Subject: Remote-control dancing robot, design wanted

Hello,

We sell children's toys under our own brand and have them made under contract. For next season we need a small remote-control robot that dances on a table or hard floor indoors, sings, and records and plays back a child's voice. It should react to a touch on its head and a hand waved at its chest. We plan 200,000 a year and want an ex-works cost of no more than 9 US dollars.

It should look like a friendly robot on tracks, glossy white with black details that can't rub off, and lit eyes. Head and arms must take poses and keep them. Each hand should hold our clip-in accessories: 3.8 mm pegs, up to 10 g each.

In any pose it must fit a 160 mm cube, and it may weigh 350 g at most. We want 0.2 to 0.4 m/s on a hard floor, and a full turn on the spot within two seconds. One charge must give 45 minutes of play. It charges through the USB Micro-B lead that we already pack, whose plug body is 11 x 8 mm, and it answers our 2.4 GHz handset, which another supplier makes.

It will be tested to ASTM F963. Plan for a 67 N pull or push and a 0.45 N m twist on anything a child can grip, with nothing coming off. A parent must be able to change the battery with an ordinary screwdriver, a child must not reach it, and no small part may come loose while it is open.

The factory is a toy moulder with hand assembly. Its line is set up for one screwdriver bit per product. Side slides in large tools cost it dearly, so the head and body shells must do without them.

Please send us a proposal.

Kind regards,
Product manager, toys

The designer's answer:

## What dancing and a child's hand ask for

Dancing on a hard floor takes little force. At 300 g the robot weighs 2.9 N. If rolling drag is a tenth of that, each of two driven wheels of 28 mm needs 0.15 N x 14 mm = 2 mN m.

The child is the heavier load. A 67 N pull on a fist, a push on the head and a 0.45 N m twist on each joint size the structure.

## Only the wheels get motors

Powered arms and neck would add at least three motors with gears and drivers, and leads through turning joints. At 9 dollars I spend the money on two motors, one a side. Driven against each other they spin the robot on the spot, which one motor with steering can't do. Head and arms are posed by hand.

Running tracks would need a tensioned belt and toothed wheels on each side, and they scrub in every spin. I hide a rubber-tyred wheel and two free rollers in each pod. The treads are fixed mouldings, 1.9 mm off the floor.

The front roller is lifted 0.8 mm. The tyre then stands 0.5 mm proud of the line between the rollers, so the rollers can't lift it off the floor.

## A motor that fits beside the body

A standard 130-size brushed motor is cheap. Laid across the pod it takes 25 mm of can, 9 of shaft and 3 of terminals. Case and shell walls add 6, which makes 43 mm a pod. With 74 mm of torso between them that is 160 mm, the whole limit, with no clearance. So the motor lies lengthwise and drives a crown gear, and the pod is 33.4 mm wide.

The train is 8:24, 10:26, 10:26 and 12:30, or 50.7:1. The motor turns at about 9,350 rpm once the driver has taken its share of the volts. The wheel then turns at 184 rpm, which is 0.27 m/s. At the same motor speed the robot would do 0.70 m/s without one 10:26 stage; with one more, 0.10. Both miss the range.

The motor gives 2 mN m per amp. At 65% gear efficiency the wheel gets 15 mN m at that speed and 40 at the driver's 0.6 A limit. A tyre carrying half the weight, at a friction of 0.8, slips at 16 mN m, so slip relieves the gears unless a child leans on the robot.

Nylon and acetal wheels alternate, so no gear meshes with its own material. The three between pinion and output gear turn on 1.5 mm steel pins. The 2 mm axle runs directly in the acetal gear case, which saves bearings.

## Holding a pod that a child pulls

Each pod is screwed to the rear torso shell through a channel. A 67 N pull at the nose acts 50 mm ahead of it and would bend the channel. A hook on the gear case therefore sits in a socket of the front shell, 30 mm further forward. The pull becomes a couple, with 67 x 50 / 30 = 112 N on the hook.

## Joints that keep a pose

Bare plastic friction would depend on how each moulding comes out. Neck, shoulders and elbows each squeeze a greased O-ring from 1.5 to about 1.2 mm instead. An arm with its accessory needs about 9 mN m at the shoulder; I estimate 80 mN m of friction there. Solid stops take the twist. At the neck's lug, 11 mm out, 0.45 N m is 41 N.

The shoulder axes droop 9°. With level axes a raised fist's inner face would be 48.5 - 8.8 = 39.7 mm from the middle, inside the ear's 45.9.

The shoulder pegs are trapped at the torso's seam and need no fasteners. A sideways pull at the fist acts 53 mm from the shoulder and is held over 8 mm of peg, so the seats see about 440 N. That pries the seam open, so one of the six torso screws stands under each shoulder. Its hold in the ABS boss is still to be worked out. The elbow's tongue is solid, 6.15 x 11.9 mm.

## White shells, black trim, no paint

Masked painting costs labour and wears. Each colour is its own ABS moulding: white shells, with surround, crest, ears, neck and chest panel in black. The visor is clear polycarbonate, and light blue polycarbonate rings carry the eyes' light. The upper arms are black polycarbonate, for strength.

Head and torso split into front and rear shells, 2 mm thick, that draw straight off their cores without slides. Inner screw bosses have 1.2 mm walls, 0.6 of the shell's, so that the gloss doesn't sink. The line round each shoulder is a step, because a groove there would lock in the mould.

At this volume moulding suits every plastic piece. Tyres are compression moulded, axles are cut from wire and knurled, and the touch foil is stamped.

## Cell, boards and leads

Three AA nickel-metal hydride cells weigh about 80 g, against 14 for a 600 mAh lithium pouch cell. They would take the robot from 300 to about 366 g, over the limit. The pouch cell lies in a bay in the back. The cover hooks in at one end and has a captive screw at the other. A foam pad holds the cell and gives as it swells.

The main board, in the rear shell, holds controller, radio, charger and drivers. The chest board carries power switch, microphone and infrared hand sensor; the eye board has the lamps and the touch input. Chips, lamps, infrared parts and USB socket aren't in the model yet. The 28 mm speaker faces the back.

Each motor's leads run through its pod's mount. One harness climbs through the neck's 8 mm bore, another goes to the chest, and the arms have none. Motors, cell, speaker, microphone, switch, plugs, O-rings, pins and screws are bought.

## Building it and opening it again

Gear cases are filled and closed first, then the pods, the arms and the head. Speaker, main board and pods go into the rear torso shell. The arms are laid in their half seats. The chest lies beside the back while its long harnesses are plugged in, then closes over arms and hooks. The cell goes in last.

All 39 tapping screws, the captive one among them, are 2 mm, in two lengths, with the same cross recess. For service the cell lifts out and uncovers the two lowest torso screws.

## Check against the brief

- **160 mm cube:** met. Width 141.4 mm, height 145.3, and about 123 long with one arm stretched ahead and the other back.
- **350 g:** estimated at 300 to 320 g; to be weighed.
- **0.2 to 0.4 m/s:** 0.27 by calculation at 3.7 V and 15 mN m a wheel. At that load an almost empty cell gives about 0.23. A full cell with only 2 mN m of drag gives about 0.39, so the upper limit is to be tested, and the controller must cap the motors' volts if samples pass it.
- **Full turn in two seconds:** met by calculation, π x 113 mm / 0.27 m/s = 1.3 s, and about 1.5 on a low cell.
- **45 minutes:** 0.6 Ah / 0.7 A = 51 minutes at full capacity. A cell aged below 0.525 Ah misses, so it must be larger or the current lower; to be tested on aged cells.
- **Charging lead:** the well, at least 12 x 8.6 mm, clears a plug body with rounded corners; its hold in the board's socket is to be tested.
- **Handset, voice, touch and hand sensing:** provided for; to be tested. I need the handset's protocol from its maker.
- **Accessories and poses:** the hole is 4.1 mm at its narrowest, so a 3.8 mm peg goes in with 0.3 mm of play and isn't gripped; please send your clip's drawing. Whether the accessory's own clip holds there is to be tested, and so are the poses with 10 g.
- **67 N and 0.45 N m:** to be tested, as are F963's drops, sound level and stalled motors. The arm is the weak spot. Held straight and pulled sideways, its tongue sees 67 x 44.5 / 75 mm³ = 40 MPa, about the yield of ABS. A thicker tongue would need a wider elbow. So both upper arms are black polycarbonate, which costs more but yields at about 60 MPa, 1.5 times that stress. Samples must still hold the 67 N pull, and their glue joint with the shoulder cap and their resistance to the O-rings' grease are to be tested. A hard push on the power button also bottoms the switch before the button reaches its ledge, so the switch must be rated for 67 N or the button's stem must give once the switch has closed, so that the ledge takes the rest.
- **Battery access:** met as to the screwdriver and the screw, which stays in the cover. To be tested: the cover under 67 N, and whether a child can peel the foam pad off the cell while the bay is open.
- **Colours that can't rub off:** met, coloured through.
- **One bit, no slides in head and body shells:** met in head and torso. Each pod's inner shell needs a slide for the two screw holes in its channel, unless they are drilled; the factory must be asked.
- **9 dollars at 200,000 a year:** not costed. Hand-posed joints, two standard motors, trapped parts and unpainted trim serve it, but parts, tools and assembly must be priced before release.

One trade-off remains. When the robot nods on to its front rollers, the treads have only about 0.9 mm of clearance, so it belongs on hard floors and not on carpet.

design.py (build123d, millimetres) builds the pieces and their assembly, and ends with product, the parts list, where each made piece names the folder of its shop programs. Its other words: bodies: what moves as one, the first standing still; joins: how the copies of a body hold; joints: a tree, each at 0 in the pose drawn; stops: copies that meet at the end of a range; couples: gears, screws, belts and cables; followers: pushed along until they touch; rolls: how it runs on the floor; cables: drawn only; order: each copy with the way it comes from, and how far; show: about six seconds of the product at work; along: threaded on before the wire is fixed; yearly: how many are made in a year; spec: the ratings, loads, sizes and flows of such a product; drives: what moves each axis; tools: tool points with their payload. Part 1 of 3:

FILE: design.py
"""Remote-control dancing toy robot. It faces -y; its left hand is at +x. Its hand-held controller is left out."""

import math
from collections import namedtuple
from functools import cache

from build123d import *


X, Y, Z = Vector(1, 0, 0), Vector(0, 1, 0), Vector(0, 0, 1)
SIDES = (1, -1)  # left, right

# ---- Mouldings and screws
DRAFT = 0.7
WALL = 2.0  # head and torso shells
RIB = 1.4
RECESS = 1.0  # depth of the beds for trim and cover
LIP, REVEAL = 1.5, 0.3  # the front shell's lip, and the seam that it leaves open
PLAY, LEAD_IN = 0.1, 0.3  # play on each side
RUNNING = 0.15  # by which a bore is wider than the steel pin that it turns on
BOSS, PILOT, CLEAR = 4.4, 1.6, 2.3  # for tapping screws of 2
SLIM_BOSS, SLIM_RIB = 4, 1.2  # behind the glossy shells: 0.6 of their wall, so that they don't sink
WELL, WELL_WALL, WELL_FLOOR = 4.4, 1.1, 2.0
SCREW_D, SHORT_SCREW, LONG_SCREW = 2, 6, 8
CORD, SQUEEZED = 1.5, 1.2  # the greased O-rings that give the posed joints their friction

# A half shell: its rim is half wide at height mid, top and bottom high; it is depth deep on its side and closes at height apex.
# full: 2 is an ellipse, more is squarer.
Form = namedtuple("Form", "half mid top bottom full_top full_bottom apex depth full side")

# ---- Head, about the middle of the ears
HEAD_AT = Vector(0, -8.5, 112)
FACE = Form(41.7, 0, 29.5, -24, 2.15, 2.7, 0, 36.8, 3.05, -1)
SKULL = FACE._replace(depth=31, full=2.3, side=1)
GOGGLE = ((0, 13.3), (12, 13), (22, 11.8), (31, 9.1), (35.9, 5.2), (37.7, 0.5), (36, -4.2), (31, -8), (20, -10.9), (11, -10.6), (6, -8.5), (3, -6.1), (0, -5.2))
LENS = ((0, 6.3), (6, 7.6), (14, 9.2), (21, 8.1), (26.1, 5.2), (28.7, 0.4), (26.1, -3.8), (20.5, -7), (13.8, -8.4), (7.8, -6.9), (3.7, -3.9), (0, -2.3))
LENS_FLANGE, BEAD = 0.9, 1.1
EYE_X, EYE_D, PUPIL_D = 15.8, 13, 8.4
EYE_SEAT = -29.8
EYE_BOARD_Y, EYE_SCREW_X = -20.5, 33.3
EYE_BOARD = ((36, -3.5), (36, 3.5), (27, 3.5), (24, 9), (-24, 9), (-27, 3.5), (-36, 3.5), (-36, -3.5), (-27, -3.5), (-24, -9), (24, -9), (27, -3.5))
EAR_D, EAR_FACE_D, EAR_HUB_D, EAR_RIBS = 29, 23.6, 8.4, 30
EAR_CONE_X, EAR_FACE_X, EAR_HUB_X = 40.3, 44.6, 45.9
EAR_RING_D = 18.4  # the bore of the ring round the ribs
EAR_SWELL = ((40.1, 15.5, 15.5, 15.5), (39.3, 16.3, 16.4, 16.3), (35.5, 17.4, 19.4, 17.3), (27, 18.6, 22.4, 18.4))  # the head swells out to each ear: x, half width, top, bottom
EAR_FLANGE_X, EAR_FLANGE_D = 31, 31.8
FLANGE = 1.5  # flanges and tabs that are trapped between shells
KEY_RIBS = 6  # the ribs that hold the ears' and the neck's flanges, from their axes
CREST_FOOT, CREST_TOP, CREST_EDGE, CREST_WALL = 19, 33.3, 1.2, 1.6
CREST_PLANS = ((9.2, -31.5, 24), (6.2, -25, 8))  # half width, front and rear, at foot and top
CREST_HEEL = 14.4  # where its slope ends, just over the skull
CREST_RIB_X, CREST_TAB = 10.8, 10
FOIL, FOIL_R, FOIL_Y = (7, 24, 0.1), 2, -8.5
HEAD_SCREWS = ((0, 14.5, -23), (24, -13.5, -18), (-24, -13.5, -18))  # x, z, where the bosses meet
EYE_PROPS = ((0, 7.5), (21, -7.5), (-21, -7.5))  # where a fin from each screw's tube backs the eye board

# ---- Neck, about its axis on the collar's top
NECK_AT = Vector(0, -13, 86)
NECK_D, NECK_TURN = 30, 45
NECK_HIGH, NECK_FLANGE_D, NECK_WALL = 8, 33.6, 1.6
SPINDLE_D, SPINDLE_BORE, SPINDLE_WAIST = 13.5, 8, 10.5  # the harness's plug, 7.5 across its corners, passes the bore end on
NECK_RING_D, NECK_RING_Z = 11, -1.9
FORK_Z, FORK_T, FORK_W = -10, 2.4, 24
LUG = 10  # half the angle of a stop lug

# ---- Torso, about the floor under its seam
CHEST = Form(37, 55, 83.5, 7, 2.45, 5.4, 35, 44.5, 3.4, -1)
BACK = CHEST._replace(depth=30, full=3.0, side=1)
PANEL = ((7.6, 44, 3.5), (9.4, 59.5, 12), (13.6, 66, 20), (21.5, 74.5, 8), (24.5, 88, 1))
PLATE = ((16, 40, 1), (15.5, 62.5, 1), (8.8, 73.8, 2.5))
PANEL_PROUD, PLATE_PROUD = 0.3, 1.0
COLLAR_AT, COLLAR_TILT, COLLAR = (0, -10, 82.4), 13, ((0, 0), (18, 0), (22, -3), (22.2, -8), (0, -8))
HATCH, HATCH_STEPS, HATCH_LINES = ((11.8, 73.2), (14.4, 68.8)), ((1.2, 0.7), (0.9, 1.1)), 5
BIB_LINES = (((20.6, 32.8, 6), (22, 60, 14), (34, 80, 1)), ((25.6, 26, 7), (26.8, 60, 14), (37, 80, 1)))
FLANK_X, FLANK_Z = 35, 56  # the line round each shoulder: a step that leaves the mould
LINE_W, LINE_DEEP = 0.5, 0.3
BUTTON_Z, BUTTON_D, BUTTON_FACE = 51.5, 11, -46
BUTTON_SEAT, BUTTON_FLANGE_D, BUTTON_FLANGE_T = -41.8, 13.4, 1.2
BUTTON_GAP, SWITCH_TRAVEL, BUTTON_TRAVEL = 0.25, 0.25, 0.75  # up to the switch, until it closes, and up to the ledge
MIC_Z, MIC_HOLE = 66.5, 2
SLEEVE_D, SLEEVE_H = 8.2, 4
WINDOW_Z, WINDOW_PITCH, WINDOW_D, WINDOW_FACE = 38, 10.3, 8, -44.8
WINDOW_SEAT, WINDOW_FLANGE_D, BAFFLE_BORE = -41.5, 9.6, 7.2
WINDOW_XS = (-WINDOW_PITCH, 0, WINDOW_PITCH)
BOARD_T = 1.6
CHEST_BOARD_Y, CHEST_BOARD = -31, (16, 26.5, 72)  # face; half width, bottom, top
PANEL_SCREWS, CHEST_SCREW = ((7, 60.3), (-7, 60.3)), (0, 29.7)
SHOULDER_SCREW = (29.2, 48, -20)  # one under each shoulder keeps the seam shut when an arm is pulled sideways
TORSO_SCREWS = tuple((s * x, z, y) for x, z, y in ((20, 70, -23), (12, 20.5, -31), SHOULDER_SCREW) for s in SIDES)  # x, z, where the bosses meet
MAIN_BOARD_Y, MAIN_Z, MAIN_BOARD = 9.6, 49, ((-24, 24), (25.5, 65.5))  # back face; height of its origin; x and z
MAIN_SCREWS, MAIN_RESTS = ((19, 39.5), (-20.5, 62)), ((-19.5, 30), (-19.5, 42), (21, 58))  # one boss stands on the bay's floor, the other on the shell
USB_AT, USB_WELL, USB_FLOOR = (20.8, 51.5), (8.6, 12), 13.4  # for a USB Micro-B plug of 8 x 11
SPEAKER_Z, SPEAKER_Y, SOUND_HOLE, SOUND_PITCH = 61.5, 18.5, 2.2, 3.6
SPEAKER_SEAT_D, SPEAKER_LUGS = 27.4, (35, 145, 225, 315)  # a thin ring under its gasket, and the angles of the ribs that centre it
BAY_HALF, BAY_Z, BAY_FLOOR, BAY_WALL = 22.5, (16, 43), 14, 1.5
CELL, CELL_X = (32, 25, 9), -5.6  # size 902530 with its protection board
PAD, PAD_R, PAD_T, PAD_SQUEEZE = (24, 19), 2, 3, 0.8  # foam on the cell, which the cover presses on and which gives as the cell swells
COVER_SCREW, COVER_SEAT, COVER_TAB_Y, COVER_TAB_W = (19, 21), 23.2, 24.6, 8
COVER_RIBS, COVER_RIB = (24, 35), (18, 1)  # their heights; length and thickness
CAPTIVE_WAIST = (1.4, 3)  # the cover's screw is waisted under its head, and stays in the cover: diameter, length
CELL_SOCKET, CELL_STOP, CELL_PLAY = (15, 29.5), 5, 0.5  # a finger's width is free above and below the plug; the length of the cell's stop, and the gap to it

# ---- Arms, about the shoulder ball: z outward along the axis, y up
SHOULDER_AT = (48.5, 0, 59.3)
DROOP = 9  # of the shoulder axis, so that a raised fist passes the ear
BALL_D, BALL_RIM, BALL_END, PEG_D = 17.2, 2.5, 7.4, 10.4
PEG_COLLAR_D, PEG_COLLAR_T = 12.4, -8.6  # the step between ball and peg
SEAT_T, SEAT_PLATE, JOURNAL_D, PEG_CORE_D = -15.2, 1.6, 9, 4.4
PEG_FLANGE_D, PEG_TAB_R, PEG_TAB_W, STOP_RIB = 12.4, 9.8, 5.4, 2.6
PEG_FLANGE_T = SEAT_T - SEAT_PLATE - SQUEEZED
STUB_D, STUB_PLATE_T, STUB_END = 8, -20.2, -22.3  # the peg's end turns in a second plate, 8 from the wall, which takes a sideways pull at the fist
SWING, SWING_DOWN = 180, 5
RAISED, BENT = {1: 0, -1: 8}, {1: 44, -1: 46}
UPPER_ARM, UPPER_SLOPE, UPPER_D, ELBOW_RANGE = 15.6, 39, 11.4, 90
TONGUE_D, FORK_HALF, ELBOW_STOP, ELBOW_HEEL = 13, 3.7, 4.6, 7.3  # the tongue is solid, for a child's sideways pull at the fist
GATE_FLAT = 6  # from the elbow's axis: it keeps the gate's scar off the fork
TRUNNION_D, TRUNNION_Z, BALL_RIBS = 7, 5.3, 3.5  # a trunnion for each cheek; the ribs in the ball, from the arm's axis
ELBOW_PIN_D, ELBOW_SQUARE = 4, 4.2  # its square neck keeps the pin from turning with its screw
ELBOW_CAP_D, ELBOW_CAP_Z, ELBOW_RING_D = 10, 6.8, TRUNNION_D
CHEEK_D, CHEEK_Z = 11.4, {1: 7.1, -1: 8.2}  # the hubs of the outer and the inner cheek
FOREARM = ((0, 7.4), (7, 7.8), (14, 8.4), (21, 8.8), (27.5, 7.9))  # along it from the elbow, radius
SHIELD_X, SHIELD = 11, (12.5, 5.4)  # the oval line on the forearm's outer face: its middle and half axes
FOREARM_L, FOREARM_SCREW_X, FOREARM_SPIGOT = FOREARM[-1][0], 16, 1.2
WRIST_D, WRIST_FLANGE_D, WRIST_BORE = 12, 13.8, 9.6
CUFF_D, CUFF_L = 14.4, 1.5
FIST_W, FIST_H, FIST_L, FINGER_PITCH, FINGER_L = 17.6, 18.8, 20.5, 4.4, 7.5
PALM = ((-1, 2.6), (-2.3, 1.1), (-4.5, 0.3), (-8, 0), (-12.5, 0.3), (-15.5, 1.5))  # along it, drawn in by
THUMB = (((-10, -3.5), (0.5, 6), 0.2), ((-13, -9), (-3.6, 6.6), 0.5))  # its ball and its tip: y, z, proud by
GRIP_Y, GRIP_D = -10, 4

# ---- Pods, about the floor under their middle: x outward
POD_X, POD_HALF, POD_WALL = 54, 16.7, 1.7
POD = ((-46.5, 3, 3), (47, 3, 6), (54.5, 13.5, 4), (49, 22, 10), (32.5, 38.7, 4), (-24, 38.7, 14), (-47.5, 22, 14), (-53.8, 14, 2.5))  # y, z, radius
POD_EDGE = ((11.5, 0.25), (13.2, 0.75), (15, 2), (16.2, 3.4), (POD_HALF, 4.6))  # from the seam, drawn in by
POD_SCREWS = ((-44, 13.5), (44, 15))
VENTS, VENT_W, VENT_FOOT = ((-33.8, 12.8), (-28.4, 9.8), (-23, 6.8), (-17.6, 3.8)), 1.4, 19.2  # y at the foot, height
POD_LINES = (((-41, 21.5), (-36.4, 17.3), (-8, 17.3), (-5, 15.3), (18, 15.3)), ((-3, 19.3), (15.6, 19.3), (18, 17.6), (37, 17.6)))
POD_BADGE = ((-9, 25, 0.6), (23, 25, 0.6), (19.7, 31.7, 0.6), (-4.5, 31.7, 0.6), (-9, 28.5, 0.6))
POD_NOTCH = ((-25.5, 2, 0.5), (22.5, 2, 0.5), (19.5, 8, 1.5), (-22, 8, 1.5))
TOP_TREAD_Y, TOP_TREAD_HALF, TOP_TREAD_Z, TOP_RIBS = (-20.5, 32), 11.3, (37.1, 38.6, 39.5), 15
TOP_TABS, TOP_TAB_Z, TOP_TAB_X = (-15, -1, 13, 27), 35.1, 12.7
TREAD_HALF, TREAD_Z, TREAD_PITCH = 12.2, (1.9, 2.9, 4.2), 4.4  # lugs, sole, inside
TREAD_NOSE, TREAD_TAIL, NOSE_SLATS = (-51.6, 11), (50.6, 8.6), 3
RAIL, RAIL_PITCH = (((-24.7, 21.7), 3), ((-21.8, 19.3), 7.8)), 3.5  # the edge of the track that shows in the shroud's notch: ends, height
TREAD_TAB_X, TREAD_TAB_Z = 13.7, 5
MOUNT_X, MOUNT_Y, MOUNT_Z = -29.3, (2, 10), (13.5, 31.5)  # the channel that holds a pod in the torso
MOUNT_SCREW_X, MOUNT_SCREW_ZS, LEAD_WAY = -26, (17.5, 27.5), (17.5, 24.5)
# A pod's second fixing, 30 ahead of the channel: a hook on its gear case lies in a socket of the front shell
HOOK_X, HOOK_Y, HOOK_Z = (-28.8, -25.4), (-25.6, -22, -18.4), (19.5, 25.5)  # its finger; tip, front and back of its root; height
HOOK_PLAY, HOOK_GUSSET, HOOK_RIBS = 0.15, 9, ((-28.3, 19), (-24, 25.3), (-18.5, 28))  # where the ribs under it end

# ---- Drive, in the pod's coordinates
TYRE_D, TYRE_W, HUB_D, WHEEL_X, AXLE_Y, AXLE_D = 28, 8, 22, 2.5, -10, 2
AXLE_X, AXLE_POINT = (-21.6, 6), 0.25
HUB_RIBS, TYRE_KEYS, TYRE_KEY_W, TYRE_GROOVES = 6, 2, 4, 30
ROLLER_D, ROLLER_W, ROLLER_PIN = 10, 6, (2, 14)
ROLLERS = ((-40, ROLLER_D / 2 + 0.8), (38, ROLLER_D / 2))  # the front one is lifted, so that the tyre stays loaded
MODULE, SHIFT, BACKLASH, END_FLOAT = 0.5, 0.35, 0.1, 0.3
PINION_TEETH, CROWN_TEETH, SMALL_TEETH, LARGE_TEETH, LAST_TEETH, OUTPUT_TEETH = 8, 24, 10, 26, 12, 30
ADDENDUM = {PINION_TEETH: 0.85, SMALL_TEETH: 0.95, LARGE_TEETH: 1.1}  # in modules, where not 1: the teeth stay in mesh 0.25 further apart
RATIO = CROWN_TEETH / PINION_TEETH * (LARGE_TEETH / SMALL_TEETH) ** 2 * OUTPUT_TEETH / LAST_TEETH  # 50.7
GEAR_PIN, GEAR_HUB, OUTPUT_HUB = (1.5, 12), 3.4, 5
PIN_CIRCLE = MODULE * (LAST_TEETH + OUTPUT_TEETH) / 2  # all three gear pins stand on it, round the axle
PIN_STEP = 2 * math.degrees(math.asin(MODULE * (SMALL_TEETH + LARGE_TEETH) / 4 / PIN_CIRCLE))
AXLE = (AXLE_Y, TYRE_D / 2)
THIRD, SECOND, CROWN = ((AXLE_Y - PIN_CIRCLE * math.cos(a), AXLE[1] + PIN_CIRCLE * math.sin(a)) for a in (math.radians(25 + k * PIN_STEP) for k in range(3)))
CASE_SEAM, CASE_WALL, CASE_LID, CASE_FLOOR, CASE_BULGE, CASE_DRUM = -6, 1.3, -1.9, -12.3, -23, 8.6
GEAR_X = {CROWN: -13.2, SECOND: -15.9, THIRD: -19.4, AXLE: -19.4}  # each gear's inner face
GEAR_L, PINION_W, LAST_W, WHEEL_W = 6, 3.1, 3.7, 2
OUTPUT_W = 2.5  # its teeth end 1 short of the second gear's, which they overlap in radius
CASE = ((-30.2, 4.4, 2), (7.2, 4.4, 2), (7.2, 31.6, 2), (-20, 31.6, 4), (-30.2, 22.5, 4))
BULGE = ((-29.7, 4.5, 2), (-0.3, 4.5, 2), (-0.3, 29.4, 2), (-22, 29.4, 5), (-29.7, 21.7, 5))
CASE_SCREWS, CASE_POST, SKID = ((-32.4, 13), (14, 8.8)), (-26.6, 14.5), ((-29.4, -0.6), (2.8, 5))
CASE_TIES, TIE_PAD = ((3, 10), (4.4, 27.4)), 1  # the two screws that lead the wheel's load from the case into the mount, and the pads under their heads
CASE_LUG, CASE_LUG_T = (-33, 19.6), 3  # screwed to the pod's wall, so that the case bridges its window and stiffens the pod's nose
WELL_WEBS = (CASE_LUG, (41.5, 29))  # where the webs from the two screw wells end
NOSE_WEB = ((-33.7, 21.4), (-21, 34))  # it carries the rib over the bulge on to the lug's boss
BRIDGE_RIBS = (((-21.5, 4.5), (33.4, 34.7), -7), ((4, 13), (33.4, 34.7), -10.3), ((-5.6, 1.6), (29.8, 31.2), -12.7), ((0.1, 1.6), (25.6, 34), -12.7), ((-5.6, -4.2), (29.8, 34), -12.7))  # y, z and top of the ribs over the bulge
BULGE_GAP, BULGE_LAND = 0.3, (-5, -2.3)  # round the case's bulge in the pod's wall, and the land that rests on it
MOTOR_D, MOTOR_FLATS, MOTOR_L, MOTOR_BOSS, MOTOR_SHAFT = 20.1, 15.1, 25, (6.1, 1.6), (2, 9)  # size 130
MOTOR_Y = CROWN[0] + 11
MOTOR_TAB = 6.6
MOTOR_IDLE, MOTOR_RPM, MOTOR_STALL, GEARS_PASS = 13000, 10000, 0.002, 0.65  # rpm idle and in use, N m at 1 A, and what four meshes pass on
MOTOR_LIMIT, DRIVER_LOSS = 0.6, 0.05  # amps at which the driver chops (the tyres slip at less than half of this), and the share of the volts that it keeps
PRESS = 0.08  # by which a nylon bore is narrower than its knurled shaft
PINION_L, PINION_Z = 5, 2.6

# ---- Plugs: ways, pitch, and the socket's ends, depth and height
PH2, PICO4, PICO8 = (2, 2, 3.9, 4.5, 6), (4, 1.25, 3, 3.2, 4.2), (8, 1.25, 3, 3.2, 4.2)
MAIN_SOCKETS = {"left motor": (11, 36), "right motor": (-11, 36), "speaker": (15.5, 62), "head": (-7, 62.5), "chest": (4.5, 62.5)}
CHEST_SOCKET, EYE_SOCKET, TOUCH_PAD, PLUG_HEAD = (12.6, 52.5), (0, -4.5), (6, 7), 1.5

# ---- Loudspeaker, microphone and switch, from their data sheets
SPEAKER_D = 28  # outside diameter
SPEAKER_H = 5  # depth over all
SPEAKER_RIM = 2  # width of the gasket on the rim
SPEAKER_RIM_H = 0.6  # gasket thickness
SPEAKER_TRAY = 2.6  # basket depth, rim to floor
SPEAKER_FLOOR = 22  # diameter of the basket's floor
SPEAKER_CUP = 13.5  # magnet cup diameter
SPEAKER_VENT = 2.2  # vents in the floor
ELECTRET_MIC_D = 6  # diameter of the can
ELECTRET_MIC_H = 2.7  # height of the can, without terminals and cloth (0.2)
ELECTRET_MIC_FELT = 4.4  # diameter of the dust cloth
ELECTRET_MIC_PORT = 0.8  # sound hole under the cloth
ELECTRET_MIC_PITCH = 2.54  # between the terminals
ELECTRET_MIC_PAD = 1.3  # solder pad
ELECTRET_MIC_PAD_T = 0.2  # how far the solder stands out behind
ELECTRET_MIC_PIN_D = 0.4  # pin diameter
ELECTRET_MIC_PIN_L = 2  # how far the pins stand out behind
TACT_SWITCH_W = 6  # body, both ways
TACT_SWITCH_H = 5  # height of the button's top over the board
TACT_SWITCH_HB = 3.5  # height of the body over the board
TACT_SWITCH_BUTTON = 3.5  # button diameter
TACT_SWITCH_PY = 4.5  # terminals apart along y
TACT_SWITCH_LEG = 0.7  # terminal width
TACT_SWITCH_SPAN = 9  # width over the terminals

# ======== Shapes that many pieces use

CUT, COMMON = Mode.SUBTRACT, Mode.INTERSECT


def lean(length, degrees=DRAFT):
    return length * math.tan(math.radians(degrees))


def around(middle, size):
    return middle - size / 2, middle + size / 2


def block(x, y, z):
    (x0, x1), (y0, y1), (z0, z1) = sorted(x), sorted(y), sorted(z)
    return Solid.make_box(x1 - x0, y1 - y0, z1 - z0, Plane((x0, y0, z0)))


def peg(at, way, d, length, draft=DRAFT):
    """A boss or a hole, d across at its start; it widens along the way by the draft."""
    plane = Plane(at, z_dir=way)
    return Solid.make_cone(d / 2, d / 2 + lean(length, draft), length, plane) if draft else Solid.make_cylinder(d / 2, length, plane)


def profile(corners):
    """The sketch of a round piece, from (radius, height) corners."""
    return Face(Wire.make_polygon([(r, 0, z) for r, z in corners]))


def turned(corners, plane=Plane.XY):
    """That sketch, revolved about the plane's z."""
    return Solid.revolve(profile(corners), 360, Axis.Z).transform_shape(plane.reverse_transform)


def bore(at, way, d, length, draft=0.0, lead=LEAD_IN):
    """A hole with a lead-in at its mouth."""
    return turned([(0, 0), (d / 2 + lead, 0), (d / 2, lead), (d / 2 + lean(length, draft), length), (0, length)], Plane(at, z_dir=way))


def spot(axis, level, u, v):
    """A point of a sketch across that axis: u, v are y, z across x; x, z across y; x, y across z."""
    return Vector(*{"x": (level, u, v), "y": (u, level, v), "z": (u, v, level)}[axis])


def rounded(corners, axis, level, grow=0.0):
    """An outline of (u, v, radius) corners, anticlockwise, grown outward; a radius of 0 stays sharp."""
    points, arcs = [Vector(*c[:2]) for c in corners], []
    for k, p in enumerate(points):
        a, b = (p - points[k - 1]).normalized(), (points[(k + 1) % len(points)] - p).normalized()
        out = (a + b).cross(Z) / (1 + a.dot(b))
        turn, radius = math.atan2(a.cross(b).Z, a.dot(b)), corners[k][2] if len(corners[k]) > 2 else 0
        radius = max(radius + math.copysign(1, turn) * grow, min(radius, 1) / 2) if radius else 0
        p, leg = p + out * grow, radius * math.tan(abs(turn) / 2)
        ends = (p - a * leg, p + (b - a).normalized() * radius * (1 / math.cos(turn / 2) - 1), p + b * leg) if radius else (p,)
        arcs.append([spot(axis, level, q.X, q.Y) for q in ends])
    edges = []
    for arc, following in zip(arcs, arcs[1:] + arcs[:1]):
        if len(arc) == 3:
            edges.append(Edge.make_three_point_arc(*arc))
        edges.append(Edge.make_line(arc[-1], following[0]))
    return Wire(edges)


def outline(corners, axis, level, grow=0.0):
    return Face(rounded(corners, axis, level, grow))


def prism(corners, axis, start, end, grow=0.0, draft=DRAFT):
    """That outline from start to end along the axis; it widens on the way by the draft."""
    return Solid.make_loft([rounded(corners, axis, start, grow), rounded(corners, axis, end, grow + lean(abs(end - start), draft))], ruled=True)


def oblong(u, v, radius=0):
    (u0, u1), (v0, v1) = sorted(u), sorted(v)
    return (u0, v0, radius), (u1, v0, radius), (u1, v1, radius), (u0, v1, radius)


def both_sides(half):
    """The whole outline from its +u half."""
    return (*half, *((-c[0], *c[1:]) for c in reversed(half) if c[0]))


def stroke(a, b, width):
    """The outline of a slot from a to b."""
    a, b = Vector(*a), Vector(*b)
    along = (b - a).normalized() * (width / 2)
    across = Z.cross(along)
    return [(p.X, p.Y, 0.45 * width) for p in (a - along - across, b + along - across, b + along + across, a - along + across)]


def sector(inner, outer, start, end):
    """The outline of a lug between two radii and two angles."""
    return [(r * math.cos(math.radians(a)), r * math.sin(math.radians(a))) for r, a in ((inner, start), (outer, start), (outer, end), (inner, end))]


def flowing(half, start, end, grow=0.0, draft=DRAFT):
    """A prism along y whose outline is a spline through a half outline that runs clockwise from the top."""
    points = [Vector(x, 0, z) for x, z in both_sides(half)]
    steps = [(b - a).length for a, b in zip(points, points[1:] + points[:1])]
    normals = [((p - points[k - 1]).normalized() + (points[(k + 1) % len(points)] - p).normalized()).cross(Y).normalized() for k, p in enumerate(points)]
    knots = [sum(steps[:k]) for k in range(len(points) + 1)]
    ends = ((start, grow), (end, grow + lean(abs(end - start), draft)))
    return Solid.make_loft([Wire([Edge.make_spline([p + n * g + Y * y for p, n in zip(points, normals)], periodic=True, parameters=knots)]) for y, g in ends], ruled=True)


def rim(form, inset, y, size=1.0):
    """A shell's outline at y, drawn in by inset and scaled about its apex."""
    points, count = [], 36
    for k in range(count):
        c, s = math.cos(a := math.tau * (k - 7) / count), math.sin(a)
        n, high = (form.full_top, form.top - form.mid) if s > 0 else (form.full_bottom, form.mid - form.bottom)
        n += inset * (n - 2) / 20
        r = (abs(c) ** n + abs(s) ** n) ** (-1 / n)
        points.append(Vector((form.half - inset) * r * c * size, y, form.apex + (form.mid + (high - inset) * r * s - form.apex) * size))
    return Wire([Edge.make_spline(points, periodic=True, parameters=list(range(count + 1)))])


def rim_prism(form, inset, start, end, size=1.0):
    return Solid.make_loft([rim(form, inset, start), rim(form, inset, end, size)], ruled=True)


@cache
def dome(form, inset=0.0):
    """The body of a half shell, drawn in by inset, lofted from a little past the seam to its apex."""
    depth, n = form.depth - inset, form.full + inset * (form.full - 2) / 20
    taper = lean(1, 1) / (form.apex - form.bottom)
    rows = [(-0.125 * depth, 1)]
    for k in range(13):
        c, s = math.cos(a := math.radians(7.2 * k)), math.sin(a)
        r = (c**n + s**n) ** (-1 / n)
        rows.append((depth * r * s, r * c))
    return Solid.make_loft([rim(form, inset, form.side * y, size * (1 - taper * y)) for y, size in rows])


@cache
def beyond(form, inset):
    """All that lies outside that dome, on its side of the seam."""
    return block((-70, 70), (-form.side * 2.5, form.side * 70), (-70, 110)).cut(dome(form, inset))


def skin(form, outer, inner, within):
    """The layer of a shell between two insets, within a prism."""
    return (within & dome(form, outer)).cut(dome(form, inner))


def sunk(form, depth, *prisms):
    """What is cut away to sink those prisms into a shell's face."""
    return [s for each in prisms for s in each.cut(dome(form, depth)).solids()]


def rooted(form, *ribs, inset=WALL - 0.6):
    """Ribs and bosses, trimmed to end inside a shell's wall."""
    return [s for rib in ribs for s in rib.cut(beyond(form, inset)).solids()]


def half_shell(form):
    """A bare half shell: the front one has the lip, the rear one its rebate."""
    shell = dome(form).cut(dome(form, WALL))
    past = lambda start, end: block((-60, 60), (start, end), (-60, 100))
    if form.side < 0:
        return shell.cut(past(LIP, 9)).cut(past(0, 5).cut(rim_prism(form, WALL / 2 + PLAY / 2, -1, 6)))
    return shell.cut(past(-9, REVEAL)).cut(rim_prism(form, WALL / 2 - PLAY / 2, -1, LIP))


def rib(form, x, z, start=None):
    """A rib that runs from the seam into a half shell."""
    start = (LIP + 2 * PLAY if form.side > 0 else -PLAY) if start is None else start
    return prism(oblong(x, z), "y", start, form.side * 48, draft=0.55)


def pilot(at, way, length):
    return bore(at, way, PILOT, length, -0.55)


def slim_bosses(form, *places):
    """Screw bosses from those points to a shell's wall."""
    return rooted(form, *(peg(at, Y * form.side, SLIM_BOSS, 25, 0.55) for at in places))


def cored_pilots(form, *places):
    """Their pilots go right down to the wall, so that no solid plug is left behind the show face."""
    way = Y * form.side
    depth = lambda at: max((hit - at).dot(way) for hit, _ in dome(form, WALL).find_intersection_points(Axis(at, way)))
    return [pilot(at, way, round(depth(Vector(at)), 1)) for at in places]


def well_tube(at, way, length=55):
    """The tube that takes a screw down to its boss."""
    return peg(at, way, WELL + 2 * WELL_WALL, length)


def well_bore(at, way, length=60):
    clear, well = CLEAR / 2, WELL / 2
    return turned([(0, -1), (clear, -1), (clear, WELL_FLOOR), (well, WELL_FLOOR), (well + lean(length), length), (0, length)], Plane(at, z_dir=way))


def other_hand(shape):
    with BuildPart() as part:
        add(shape)
        mirror(about=Plane.YZ, mode=Mode.REPLACE)
    return part.part


# ======== Head

NECK_IN_HEAD = NECK_AT - HEAD_AT


def crest_plan(z, grow=0.0):
    """The crest's section at that height, grown outward; its sides draw in from the head's seam toward both ends."""
    t = (z - CREST_FOOT) / (CREST_TOP - CREST_FOOT)
    half, front, rear = (a + (b - a) * t for a, b in zip(*CREST_PLANS))
    return rounded(both_sides(((half - 1, front, 0.72 * half), (half, 0, 0), (half - 0.6, rear, 0.72 * half))), "z", z, grow)


def crest_body(grow=0.0, foot=CREST_FOOT, top=CREST_TOP):
    heel = prism(oblong((-20, 20), (CREST_HEEL + grow, 40)), "z", CREST_TOP + 1, CREST_FOOT - 2, draft=-DRAFT)
    return Solid.make_loft([crest_plan(z, grow) for z in (foot, top)], ruled=True).cut(heel)


def ear_plane(side):
    return Plane((0, 0, 0), x_dir=Y, z_dir=X * side)


@cache
def ear_swells(inset=0.0):
    """The blends that carry the head's wall out to the two ears, drawn in by inset."""
    rows = [(x, half, top, bottom) for x, half, top, bottom in EAR_SWELL if not inset or x < EAR_SWELL[0][0]]
    rows[0] = (min(rows[0][0], EAR_SWELL[0][0] - inset), *rows[0][1:])
    ovals = [Edge.make_ellipse((top + bottom) / 2 - inset + 0.01, half - inset, Plane((x, 0, (top - bottom) / 2), x_dir=Z, z_dir=X)) for x, half, top, bottom in rows]
    swell = Solid.make_loft([Wire([oval]) for oval in ovals])
    return [swell, swell.mirror(Plane.YZ)]


def head_shell(form):
    """A half shell that swells out to the ears, with an even wall."""
    half = block((-60, 60), (REVEAL if form.side > 0 else 0, form.side * 40), (-40, 40))
    swells = [s for swell in ear_swells() for s in (swell & half).cut(dome(form, 0.5)).solids()]
    return half_shell(form).fuse(*swells).cut(*ear_swells(WALL))


def head_seats(form):
    """The room that ears, neck and crest take in a head shell."""
    r, flange, x = EAR_D / 2 + PLAY, EAR_FLANGE_D / 2 + PLAY, EAR_FLANGE_X
    ear = [(0, x - PLAY), (flange, x - PLAY), (flange, x + FLANGE + PLAY), (r, x + FLANGE + PLAY), (r, 60), (0, 60)]
    r, flange, z = NECK_D / 2 + PLAY, NECK_FLANGE_D / 2 + PLAY, NECK_HIGH
    neck = [(0, -9), (r, -9), (r, z - FLANGE - PLAY), (flange, z - FLANGE - PLAY), (flange, z + PLAY), (0, z + PLAY)]
    seats = [*(turned(ear, ear_plane(s)) for s in SIDES), turned(neck, Plane(NECK_IN_HEAD)), crest_body(PLAY, CREST_FOOT - PLAY / 2)]
    seats.append(block((-15, 15), around(0, CREST_TAB + 2 * PLAY), (CREST_FOOT - PLAY, CREST_FOOT + FLANGE + PLAY)))
    if form.side < 0:  # the neck stands ahead of the seam, in a slot
        seats.append(prism(oblong((-r - 0.02, r + 0.02), (-35, NECK_IN_HEAD.Z + NECK_HIGH)), "y", NECK_IN_HEAD.Y, 4))
    return seats


def head_ribs(form):
    """Ribs that take the flanges of ears and neck and the crest's tabs."""
    y, flange_z = form.side, NECK_IN_HEAD.Z + NECK_HIGH
    ribs = [rib(form, (s * (EAR_FLANGE_X - 2), s * 45), around(z, RIB), y * 10) for s in SIDES for z in (KEY_RIBS, -KEY_RIBS)]
    in_swells = [each & ear_swells(WALL - 0.6)[k // 2] for k, each in enumerate(ribs)]
    ribs += [rib(form, around(s * KEY_RIBS, RIB), (-30, flange_z + 2), NECK_IN_HEAD.Y + y * 12) for s in SIDES]
    return rooted(form, *ribs, *(rib(form, around(s * CREST_RIB_X, RIB), (CREST_FOOT - 4, 35)) for s in SIDES)) + in_swells


def goggle_bed():
    return flowing(GOGGLE, -15, -45, PLAY)


def lens_window():
    return flowing(LENS, -40, -15, LENS_FLANGE + PLAY)


EYE_SCREWS = [(s * EYE_SCREW_X, EYE_BOARD_Y, 0) for s in SIDES]
HEAD_BOSSES = [(x, y, z) for x, z, y in HEAD_SCREWS]


def sleeve_holes():
    return [peg(Vector(at) + Y, -Y, BOSS + 2 * PLAY, 20) for at in EYE_SCREWS]


def head_wells():
    return [well_bore(at, Y) for at in HEAD_BOSSES]


def make_head_front():
    with BuildPart() as part:
        add(head_shell(FACE))
        add(head_ribs(FACE))
        add(slim_bosses(FACE, *HEAD_BOSSES))
        add(rooted(FACE, *(peg(at, -Y, BOSS + 2.6, 20) for at in EYE_SCREWS)))  # the eye board lies on these sleeves
        add(head_seats(FACE), mode=CUT)
        add(sunk(FACE, RECESS, goggle_bed()), mode=CUT)
        add(lens_window(), mode=CUT)
        add([*sleeve_holes(), *cored_pilots(FACE, *HEAD_BOSSES)], mode=CUT)
    return part.part


def make_head_rear():
    with BuildPart() as part:
        add(head_shell(SKULL))
        add(head_ribs(SKULL))
        add(rooted(SKULL, *(well_tube(at, Y) for at in HEAD_BOSSES)))
        fins = [(Vector(x, z) + (Vector(prop) - Vector(x, z)).normalized() * (WELL / 2 + WELL_WALL), prop) for (x, z, _), prop in zip(HEAD_SCREWS, EYE_PROPS)]
        add(rooted(SKULL, *(prism(stroke(*fin, RIB), "y", EYE_BOARD_Y + BOARD_T + 2 * PLAY, 40, draft=0.55) for fin in fins)))
        add(head_seats(SKULL), mode=CUT)
        add(head_wells(), mode=CUT)
    return part.part


def make_goggle_surround():
    """The black surround: its bosses pass through the face, and the eye board's screws draw it into its bed."""
    with BuildPart() as part:
        add(flowing(GOGGLE, -15, -45) & dome(FACE, -0.25))
        add(flowing(LENS, -15, -45, BEAD + 0.25, -DRAFT) & dome(FACE, -0.8))  # the bead round the lens
        add([dome(FACE, RECESS - 0.05), block((-40, 40), (EYE_BOARD_Y - 1, 0), (-9, 9))], mode=CUT)
        add(rooted(FACE, *(peg(Vector(at) - Y * PLAY, -Y, BOSS, 20) for at in EYE_SCREWS), inset=0.4))
        add(flowing(LENS, -40, -15), mode=CUT)
        add([pilot(Vector(at) - Y * PLAY, -Y, 5.6) for at in EYE_SCREWS], mode=CUT)
    return part.part


def make_visor_lens():
    """Its flange lies behind the surround."""
    with BuildPart() as part:
        add(flowing(LENS, -40, -15, -PLAY) & dome(FACE, -0.2))
        add(flowing(LENS, -40, -15, LENS_FLANGE) & dome(FACE, RECESS))
        add(dome(FACE, WALL + 0.05), mode=CUT)
    return part.part


def make_eye_mask():
    """It lies behind the lens. Its wells keep each eye's light apart, and spokes carry the pupils."""
    with BuildPart() as part:
        add(skin(FACE, WALL + PLAY, WALL + 1.4, flowing(LENS, -40, -15, LENS_FLANGE)))
        for s in SIDES:
            x = s * EYE_X
            add(rooted(FACE, peg((x, EYE_BOARD_Y, 0), -Y, EYE_D + 2.4, 20), inset=WALL + 0.7))
            add([peg((x, EYE_SEAT, 0), way, EYE_D, 12) for way in (Y, -Y)], mode=CUT)
            add(peg((x, EYE_SEAT + RIB, 0), -Y, PUPIL_D, 12, -DRAFT) & dome(FACE, WALL + PLAY))
            add(block(around(x, RIB), (EYE_SEAT, EYE_SEAT + RIB), around(0, EYE_D + 1)))
            add(peg((x, EYE_SEAT - 1.8, 0), Y, PUPIL_D - 3, 6), mode=CUT)
    return part.part


def make_eye_ring():
    """The left eye's light guide, about its own axis; turned over, it is the right one."""
    with BuildPart() as part:
        add(Pos(-EYE_X, 0, 0) * (peg((EYE_X, EYE_SEAT, 0), -Y, EYE_D - 2 * PLAY, 10, -DRAFT) & dome(FACE, WALL + PLAY)))
        add(peg((0, EYE_SEAT - 10, 0), Y, PUPIL_D, 11), mode=CUT)
    return part.part


def make_crest():
    with BuildPart() as part:
        add(crest_body(top=CREST_TOP - CREST_EDGE))
        loft([Face(crest_plan(CREST_TOP - CREST_EDGE * (1 - math.sin(a)), CREST_EDGE * (math.cos(a) - 1))) for a in (0, 0.5, 1, 1.4)])
        add(block(around(0, 2 * CREST_RIB_X + 3), around(0, CREST_TAB), (CREST_FOOT, CREST_FOOT + FLANGE)))  # tabs
        add(crest_body(-CREST_WALL, CREST_FOOT - 1, CREST_TOP - CREST_WALL), mode=CUT)
    return part.part


def make_touch_foil():
    with BuildPart() as part:
        with BuildSketch():
            RectangleRounded(*FOIL[:2], FOIL_R)
        extrude(amount=FOIL[2])
    return part.part


def make_ear():
    """About z, which points out of the head; the key on its flange points to the rear."""
    r, face, ring, hub, x, dish = EAR_D / 2, EAR_FACE_D / 2, EAR_RING_D / 2, EAR_HUB_D / 2, EAR_FLANGE_X, EAR_FACE_X - 1.2
    with BuildPart() as part:
        revolve(profile([(r - 1.5, x), (EAR_FLANGE_D / 2, x), (EAR_FLANGE_D / 2, x + FLANGE), (r, x + FLANGE), (r - 0.12, EAR_CONE_X), (face, EAR_FACE_X),
                         (face - 0.6, EAR_FACE_X), (face - 0.8, EAR_FACE_X - 0.4), (face - 1.2, EAR_FACE_X - 0.4), (face - 1.5, EAR_FACE_X + 0.1), (ring + 0.4, EAR_FACE_X + 0.1), (ring, dish),
                         (hub, dish + 0.8), (hub - 0.2, EAR_HUB_X - 0.5), (hub - 0.8, EAR_HUB_X), (0, EAR_HUB_X),
                         (0, EAR_HUB_X - 1.6), (hub - 1.6, EAR_HUB_X - 1.6), (hub - 1.2, dish - 0.7), (face - 0.7, dish - 1.4), (r - 1.65, EAR_CONE_X - 0.6)]), Axis.Z)
        add(block((r - 1, EAR_FLANGE_D / 2 + 1.2), around(0, 2 * KEY_RIBS - RIB - 0.4), (x, x + FLANGE)))  # key
        blade = prism(((hub - 0.4, dish + 0.2), (ring + 0.4, dish - 0.4), (ring + 0.4, dish + 0.7), (hub - 0.4, dish + 1.5)), "y", -0.25, 0.25, draft=0)
        with PolarLocations(0, EAR_RIBS):
            add(blade)
    return part.part


def make_neck():
    """A cup that is keyed in the head, on a hollow spindle that turns in the collar."""
    r, spindle, waist, hole, ring = NECK_D / 2, SPINDLE_D / 2, SPINDLE_WAIST / 2, SPINDLE_BORE / 2, NECK_RING_D / 2 + 0.1
    top, foot = NECK_HIGH, FORK_Z - PLAY - FLANGE
    groove = lambda floor, low, high: [(spindle, low - 0.06), (floor, low), (floor, high), (spindle, high + 0.06)]
    with BuildPart() as part:
        revolve(profile([(hole, foot), (spindle - 0.4, foot + 0.1), (spindle, foot + 0.5), *groove(waist, FORK_Z - PLAY, FORK_Z + FORK_T + PLAY), *groove(ring, *around(NECK_RING_Z, 1.9)),
                         (spindle, 0), (spindle + 0.6, 0), (r - 0.3, 0.3), (r - 0.1, 0.5), (r, top - FLANGE), (NECK_FLANGE_D / 2, top - FLANGE + 0.08), (NECK_FLANGE_D / 2, top),
                         (r - NECK_WALL, top), (r - NECK_WALL - 0.1, NECK_WALL + 0.2), (hole + 0.8, NECK_WALL + 0.2), (hole + 0.15, NECK_WALL - 0.5)]), Axis.Z)
        add([block(around(0, 2 * KEY_RIBS - RIB - 0.4), (s * (r - 0.8), s * (NECK_FLANGE_D / 2 + 1)), (top - FLANGE + 0.1, top)) for s in SIDES])  # keys
        extrude(outline(sector(9.3, 12.7, -90 - LUG, -90 + LUG), "z", -2.4), 3)  # stop lug
    return part.part


# ======== Torso


def shoulder_plane(side):
    """z points outward along the shoulder's axis, y up."""
    x, y, z = SHOULDER_AT
    return Plane((side * x, y, z), x_dir=Y * side, z_dir=(side * math.cos(math.radians(DROOP)), 0, -math.sin(math.radians(DROOP))))


def shoulder_ribs(form):
    """For each shoulder, the two plates that its peg turns in, the rib that ties them to the wall, and the rib that the peg's tab stops on."""
    ribs, stop = [], PEG_TAB_W / 2 + 0.03
    for s in SIDES:
        way, place = s * form.side, shoulder_plane(s).location
        start = LIP + 2 * PLAY if form.side > 0 else PLAY
        ribs.append(place * prism(oblong((-8, 9), (SEAT_T - SEAT_PLATE + 0.02, SEAT_T - 0.07)), "x", way * start, way * 45, draft=0.55))
        ribs.append(place * prism(oblong((-5.8, 5.2), (STUB_PLATE_T - RIB, STUB_PLATE_T)), "x", way * start, way * 45, draft=0.55))
        ribs.append(place * prism(oblong((-7.9, -7.9 + RIB), (SEAT_T - 0.5, SEAT_T + 6)), "x", way * start, way * 45, draft=0.55))
        ribs.append(place * prism(oblong((stop, stop + STOP_RIB), (STUB_PLATE_T - 0.5, SEAT_T - 0.5)), "x", way * (PEG_FLANGE_D / 2 + 0.6), way * 45, draft=0.55))
    return rooted(form, *ribs)


def shoulder_seats():
    stub, journal, peg_r, step = STUB_D / 2 + PLAY, JOURNAL_D / 2 + PLAY, PEG_D / 2 + PLAY, PEG_FLANGE_T - FLANGE / 2
    return [turned([(0, STUB_END), (stub, STUB_END), (stub, step), (journal, step), (journal, SEAT_T), (peg_r, SEAT_T), (peg_r + 0.15, 20), (0, 20)], shoulder_plane(s)) for s in SIDES]


def bib_lines(start, end):
    """Thin walls along y: where they meet a shell, its panel lines run."""
    return [prism(both_sides(loop), "y", start, end, LINE_W / 2, 0).cut(prism(both_sides(loop), "y", -60, 60, -LINE_W / 2, 0)) for loop in BIB_LINES]


def flank_lines(form):
    """The line round each shoulder is a step, which draws out of the mould."""
    flank = block((FLANK_X, 40), (-2 * form.side, 40 * form.side), (FLANK_Z, form.top))
    pad = dome(form, LINE_DEEP).split(Plane.YZ.offset(FLANK_X)).faces().sort_by(Axis.X)[0]
    step = flank.cut(Solid.extrude(pad, X * 6))
    return [step, step.mirror(Plane.YZ)]


def panel_bed():
    return prism(both_sides(PANEL), "y", 2, -50, PLAY)


def case_arches():
    """Where the gear cases reach under the torso."""
    x, (front, _, _), (_, top, _) = POD_X + CASE_BULGE - 0.4, BULGE[0], BULGE[2]
    side_view = prism(((front, -10, 0), (4, -10, 0), (4, top + 0.4, 0), *BULGE[3:]), "x", -60, 60, 0.4, 0)
    return [prism(oblong((s * x, s * 55), (-8, 40)), "y", -40, 4) & side_view for s in SIDES]


def neck_slot():
    r = SPINDLE_D / 2 + 0.3
    return prism(((r + 0.3, 5, 0), (-r - 0.3, 5, 0), (-r, NECK_AT.Y - r, r - 0.3), (r, NECK_AT.Y - r, r - 0.3)), "z", 74, 110, draft=0)


def hook_room(side):
    """The outline of the socket for that pod's hook, seen from the front."""
    return oblong((side * (POD_X + HOOK_X[0] - HOOK_PLAY), side * (POD_X + HOOK_X[1] + HOOK_PLAY)), (HOOK_Z[0] - HOOK_PLAY, HOOK_Z[1] + HOOK_PLAY))


def hook_sockets():
    """An upright ties each to a brim over the gear case's arch, and a web to the nearest screw boss."""
    mouth, (x, z, y), ((inner, low, _), _, (outer, high, _), _) = HOOK_Y[1] - 0.3, TORSO_SCREWS[2], hook_room(1)
    box = prism(oblong((inner, outer + 4), (low, high)), "y", mouth, -45, RIB, 0.55)
    arch = BULGE[2][1] + 0.7
    upright, brim = prism(oblong((outer + 0.1, outer + 1.5), (high, arch + 1)), "y", mouth - 0.3, -45, draft=0.55), rib(CHEST, (outer - 0.3, 45), (arch, arch + RIB))
    web = prism(stroke((x + SLIM_BOSS / 2, z), (inner - 0.8, sum(HOOK_Z) / 2), SLIM_RIB), "y", y - 0.3, -45, draft=0.55)
    return rooted(CHEST, *(each for left in (box, upright, brim, web) for each in (left, left.mirror(Plane.YZ))))


def hook_pockets():
    """They have a lead-in, and are cored down to the wall."""
    mouth = HOOK_Y[1] - 0.3
    lofts = [Solid.make_loft([rounded(hook_room(s), "y", y, grow) for y, grow in ((mouth + 0.1, 0.6), (mouth - 0.6, 0.03), (-42, -0.13))], ruled=True) for s in SIDES]
    return [pocket & dome(CHEST, WALL + 0.05) for pocket in lofts]


BUTTON_ROOM, BUTTON_LEDGE = BUTTON_FLANGE_D + 0.8, BUTTON_SEAT + BUTTON_FLANGE_T + BUTTON_TRAVEL


def chest_holes():
    """What is sunk from the front: the button's room with its keyway, and the holes for the microphone and the panel's bosses."""
    return [peg((0, BUTTON_LEDGE, BUTTON_Z), -Y, BUTTON_ROOM, 10), block(around(0, 2.6), (BUTTON_LEDGE, -50), (BUTTON_Z, BUTTON_Z + BUTTON_ROOM / 2 + 0.7)),
            peg((0, CHEST_BOARD_Y - 1, MIC_Z), -Y, MIC_HOLE + 0.4, 15), *(peg((x, CHEST_BOARD_Y - 3, z), -Y, BOSS + 2 * PLAY, 20) for x, z in PANEL_SCREWS)]


def flank_ribs(form, start=None):
    """They tie the screws under the shoulders to the flanks."""
    x, z, _ = SHOULDER_SCREW
    return rooted(form, *(rib(form, (s * x, s * form.half), around(z, SLIM_RIB), start) for s in SIDES))

def make_torso_front():
    board = CHEST_BOARD_Y
    bosses = [(x, y, z) for x, z, y in (*TORSO_SCREWS, (*CHEST_SCREW, board))]
    with BuildPart() as part:
        add(half_shell(CHEST))
        add(shoulder_ribs(CHEST))
        add(slim_bosses(CHEST, *bosses))
        add(flank_ribs(CHEST, SHOULDER_SCREW[2] - 0.3))
        add(hook_sockets())
        add(hook_pockets(), mode=CUT)
        add(rooted(CHEST, peg((0, board, BUTTON_Z), -Y, BUTTON_ROOM + 2, 20), peg((0, board, MIC_Z), -Y, SLEEVE_D + 2.4, 20)))
        add(rooted(CHEST, prism(stroke((-WINDOW_PITCH, WINDOW_Z), (WINDOW_PITCH, WINDOW_Z), WINDOW_FLANGE_D + 1), "y", WINDOW_SEAT, -50)))
        add(sunk(CHEST, RECESS, panel_bed()), mode=CUT)
        add(sunk(CHEST, LINE_DEEP, *bib_lines(2, -50)), mode=CUT)
        add(flank_lines(CHEST), mode=CUT)
        add([*shoulder_seats(), *case_arches(), neck_slot()], mode=CUT)
        add(chest_holes(), mode=CUT)
        add([peg((0, BUTTON_LEDGE - 0.5, BUTTON_Z), Y, BUTTON_ROOM - 2.4, 12), peg((0, board - SLEEVE_H, MIC_Z), Y, SLEEVE_D, 6)], mode=CUT)
        add([bore((x, WINDOW_SEAT, WINDOW_Z), -Y, WINDOW_D + 2 * PLAY, 8) for x in WINDOW_XS], mode=CUT)
        add(cored_pilots(CHEST, *bosses), mode=CUT)
    return part.part


BAY = oblong(around(0, 2 * BAY_HALF), BAY_Z, 2)
USB = oblong(around(USB_AT[0], USB_WELL[0]), around(USB_AT[1], USB_WELL[1]), 2)
SOUND_HOLES = [(SOUND_PITCH * (i + j % 2 / 2), SOUND_PITCH * j * math.sqrt(3) / 2) for i in range(-4, 4) for j in range(-3, 4)]
SOUND_HOLES = [(x, SPEAKER_Z + z) for x, z in SOUND_HOLES if math.hypot(x, z) < 11]


def cover_bed():
    return prism(BAY, "y", 18, 40, BAY_WALL - 0.3)


def mount_notches():
    return [prism(oblong((s * (POD_X + MOUNT_X - PLAY), s * 60), MOUNT_Z), "y", MOUNT_Y[1], -3, 0.02) for s in SIDES]


CELL_Z = sum(BAY_Z) / 2


def torso_wells():
    return [well_bore((x, y, z), Y) for x, z, y in TORSO_SCREWS]


def back_pockets():
    """What is sunk from the rear: the cell's bay, the notch for its cover's tab, and the well of the charging socket."""
    notch = prism(oblong((-BAY_HALF - BAY_WALL + 0.35, -BAY_HALF + 1), around(CELL_Z, COVER_TAB_W + 0.6)), "y", COVER_TAB_Y - 3, 40)
    return [prism(BAY, "y", BAY_FLOOR, 40), notch, prism(USB, "y", USB_FLOOR, 40)]


def make_torso_rear():
    fork_z, waist, y = NECK_AT.Z + FORK_Z, SPINDLE_WAIST / 2 + PLAY, NECK_AT.Y
    mounts = [(s * (POD_X + MOUNT_SCREW_X), MOUNT_Y[1], z) for s in SIDES for z in MOUNT_SCREW_ZS]
    on_bay, on_shell = ((x, MAIN_BOARD_Y, z) for x, z in MAIN_SCREWS)
    speaker, cell_end, (usb_x, usb_z, _) = Vector(0, SPEAKER_Y, SPEAKER_Z), CELL_X + CELL[0] / 2 + CELL_PLAY, USB[2]
    lugs = [Pos(0, 0, SPEAKER_Z) * Rot(0, -a, 0) * prism(oblong((SPEAKER_SEAT_D / 2 - 0.5, SPEAKER_D / 2 + 1.6), around(0, SLIM_RIB)), "y", SPEAKER_Y - 2, 35, draft=0.55) for a in SPEAKER_LUGS]
    cell_stop = prism(oblong((cell_end, cell_end + SLIM_RIB), (BAY_Z[1] - CELL_STOP, BAY_Z[1] + 1)), "y", BAY_FLOOR + CELL[2] - 2, BAY_FLOOR - 0.5)
    cover, (tube_x, tube_z, _), (low_x, low_z, low_y) = (COVER_SCREW[0], COVER_SEAT, COVER_SCREW[1]), TORSO_SCREWS[0], TORSO_SCREWS[2]
    arch = ((FORK_W / 2 - 0.8, fork_z + 0.15), (tube_x - 2.3, tube_z + 0.8), (tube_x - 0.8, tube_z + 2.4), (FORK_W / 2, fork_z + FORK_T - 0.15))
    with BuildPart() as part:
        add(half_shell(BACK))
        add(shoulder_ribs(BACK))
        add(rooted(BACK, prism(BAY, "y", BAY_FLOOR - BAY_WALL, 40, BAY_WALL), prism(USB, "y", USB_FLOOR - 1.2, 40, 1.2)))
        add(rooted(BACK, peg(speaker, Y, SPEAKER_SEAT_D, 20, 0.55).cut(peg(speaker - Y, Y, SPEAKER_SEAT_D - 2 * SLIM_RIB, 22, -0.55)), *lugs))
        add(rooted(BACK, prism(oblong(around(usb_x + 0.7, 2.4), around(usb_z - 0.1, 1.8)), "y", USB_FLOOR - 1, 35)))  # ties the socket's well to the shoulder's plate
        add(slim_bosses(BACK, *mounts, on_shell))
        add([prism(oblong(around(x, 3), around(z, SLIM_RIB)), "y", MAIN_BOARD_Y, BAY_FLOOR - BAY_WALL + 0.3) for x, z in MAIN_RESTS])
        add(rooted(BACK, *(well_tube((x, y, z), Y) for x, z, y in TORSO_SCREWS)))
        add(flank_ribs(BACK))
        add(prism(oblong(around(0, 2 * low_x), around(low_z, SLIM_RIB)), "y", low_y + 1, BAY_FLOOR - 0.5, draft=0.55))  # a shelf between the lower tubes keeps the harnesses off their ends
        add(rooted(BACK, *(prism(oblong(around(s * (POD_X + MOUNT_SCREW_X), SLIM_RIB), MOUNT_SCREW_ZS), "y", MOUNT_Y[1] + 0.3, 35) for s in SIDES)))  # webs between the pods' bosses
        add(rooted(BACK, prism(both_sides(arch), "y", y - 4.5, 30, draft=0.55)))  # the fork that holds the neck in: an arch on the upper two tubes
        add(prism(((-waist - 0.3, y - 6, 0), (waist + 0.3, y - 6, 0), (waist, y + waist, waist - 0.2), (-waist, y + waist, waist - 0.2)), "z", fork_z - 1, fork_z + FORK_T + 0.3, draft=0), mode=CUT)
        add(sunk(BACK, RECESS, cover_bed()), mode=CUT)
        add(sunk(BACK, LINE_DEEP, *(line & block((-50, 50), (-1, 17), (56, 79)) for line in bib_lines(-2, 18))), mode=CUT)
        add(flank_lines(BACK), mode=CUT)
        add([*shoulder_seats(), *mount_notches()], mode=CUT)
        add([*back_pockets(), peg(speaker, -Y, SPEAKER_D + 0.3, 3.5)], mode=CUT)
        add([peg(cover, -Y, BOSS, COVER_SEAT - BAY_FLOOR + 0.5), cell_stop])
        add([peg(on_bay, Y, BOSS, BAY_FLOOR - MAIN_BOARD_Y - 0.5), peg(Vector(on_bay) + Y * 6.4, -Y, BOSS, 2.5)])
        windows = [oblong(around(USB_AT[0], 5), around(USB_AT[1], 9.4), 0.8), oblong(around(CELL_SOCKET[0], 6.7), around(CELL_SOCKET[1], 5.3), 0.3)]
        extrude([outline(window, "y", MAIN_BOARD_Y) for window in windows], 6, dir=Y, mode=CUT)
        add(prism(oblong((-BAY_HALF - 3.2, -BAY_HALF + 0.5), around(CELL_Z, COVER_TAB_W + 0.8)), "y", COVER_TAB_Y, BAY_FLOOR - 2), mode=CUT)  # room for the cover's tab
        add([*torso_wells(), *(peg((x, SPEAKER_Y + 0.5, z), Y, SOUND_HOLE, 15, 0) for x, z in SOUND_HOLES)], mode=CUT)
        add([*cored_pilots(BACK, *mounts, on_shell), pilot(on_bay, Y, 5.2), pilot(cover, -Y, 8)], mode=CUT)
    return part.part


def make_cell_cover():
    """A tab hooks under the shell at one end, and a captive screw holds the other. Two ribs keep the cell down by its pad."""
    screw, tab_z, edge = (COVER_SCREW[0], COVER_SEAT, COVER_SCREW[1]), around(CELL_Z, COVER_TAB_W), -BAY_HALF - BAY_WALL + 0.6
    with BuildPart() as part:
        add(skin(BACK, -0.3, RECESS - 0.05, prism(BAY, "y", 40, 18, BAY_WALL - 0.65)))
        add(rooted(BACK, peg(screw, Y, WELL + 2, 10), prism(oblong((edge, edge + 1.5), tab_z), "y", COVER_TAB_Y - 1.4, 35), inset=0.4))
        add(block((edge - 1.7, edge + 1), (COVER_TAB_Y - 1.4, COVER_TAB_Y - PLAY), tab_z))
        add(rooted(BACK, *(prism(oblong(around(CELL_X, COVER_RIB[0]), around(z, COVER_RIB[1])), "y", BAY_FLOOR + CELL[2] + PAD_T - PAD_SQUEEZE, 35, draft=0.55) for z in COVER_RIBS), inset=0.4))
        add([peg(Vector(screw) + Y * 1.2, Y, WELL - 0.2, 10), peg(screw, Y, PILOT, 2, 0)], mode=CUT)  # the screw's thread is driven through this hole, and can't fall back
    return part.part


def make_chest_panel():
    """The black V on the chest, with the collar that the neck turns in."""
    foot, high = NECK_AT - Z * 14, 14
    stops = [Pos(0, NECK_AT.Y) * prism(sector(SPINDLE_D / 2 + 1, 14, *sorted(-90 + s * (NECK_TURN + LUG + a) for a in (0, 9))), "z", foot.Z, NECK_AT.Z - 0.3, draft=0) for s in SIDES]
    lines = [[(s * (x + k * dx), z + k * dz) for (x, z), (dx, dz) in zip(HATCH, HATCH_STEPS)] for s in SIDES for k in range(HATCH_LINES)]
    with BuildPart() as part:
        add(dome(CHEST, -PANEL_PROUD))
        add(prism(both_sides(PLATE), "y", -20, -50, draft=-3) & dome(CHEST, -PLATE_PROUD))
        add(prism(both_sides(PANEL), "y", 0, -50), mode=COMMON)
        add(sunk(CHEST, 0.0, *(prism(stroke(*line, LINE_W), "y", -20, -45, draft=0) for line in lines)), mode=CUT)
        add(turned(COLLAR, Plane(COLLAR_AT).rotated((COLLAR_TILT, 0, 0))))
        add(peg(NECK_AT - Z * 0.15, -Z, NECK_D, high).cut(peg(foot, Z, NECK_D - 3.6, high)))
        add([peg(NECK_AT, -Z, SPINDLE_D + 3.4, high), *stops])  # the spindle's bearing, and the stops for its lug
        add(dome(CHEST, RECESS - 0.05), mode=CUT)
        add(rim_prism(CHEST, -0.05, 0, 14, 1.006), mode=CUT)
        add(rooted(CHEST, *(peg((x, CHEST_BOARD_Y - PLAY, z), -Y, BOSS, 20) for x, z in PANEL_SCREWS), peg((0, BUTTON_SEAT, BUTTON_Z), -Y, BUTTON_FLANGE_D, 5), inset=0.3))
        add(bore(NECK_AT, -Z, SPINDLE_D + 2 * PLAY, 9, lead=0.4), mode=CUT)
        add([peg((0, BUTTON_SEAT + 1, BUTTON_Z), -Y, BUTTON_D + 0.4, 9), peg((0, -34, MIC_Z), -Y, MIC_HOLE, 10, 0)], mode=CUT)
        add([pilot((x, CHEST_BOARD_Y - PLAY, z), -Y, 9.5) for x, z in PANEL_SCREWS], mode=CUT)
    return part.part
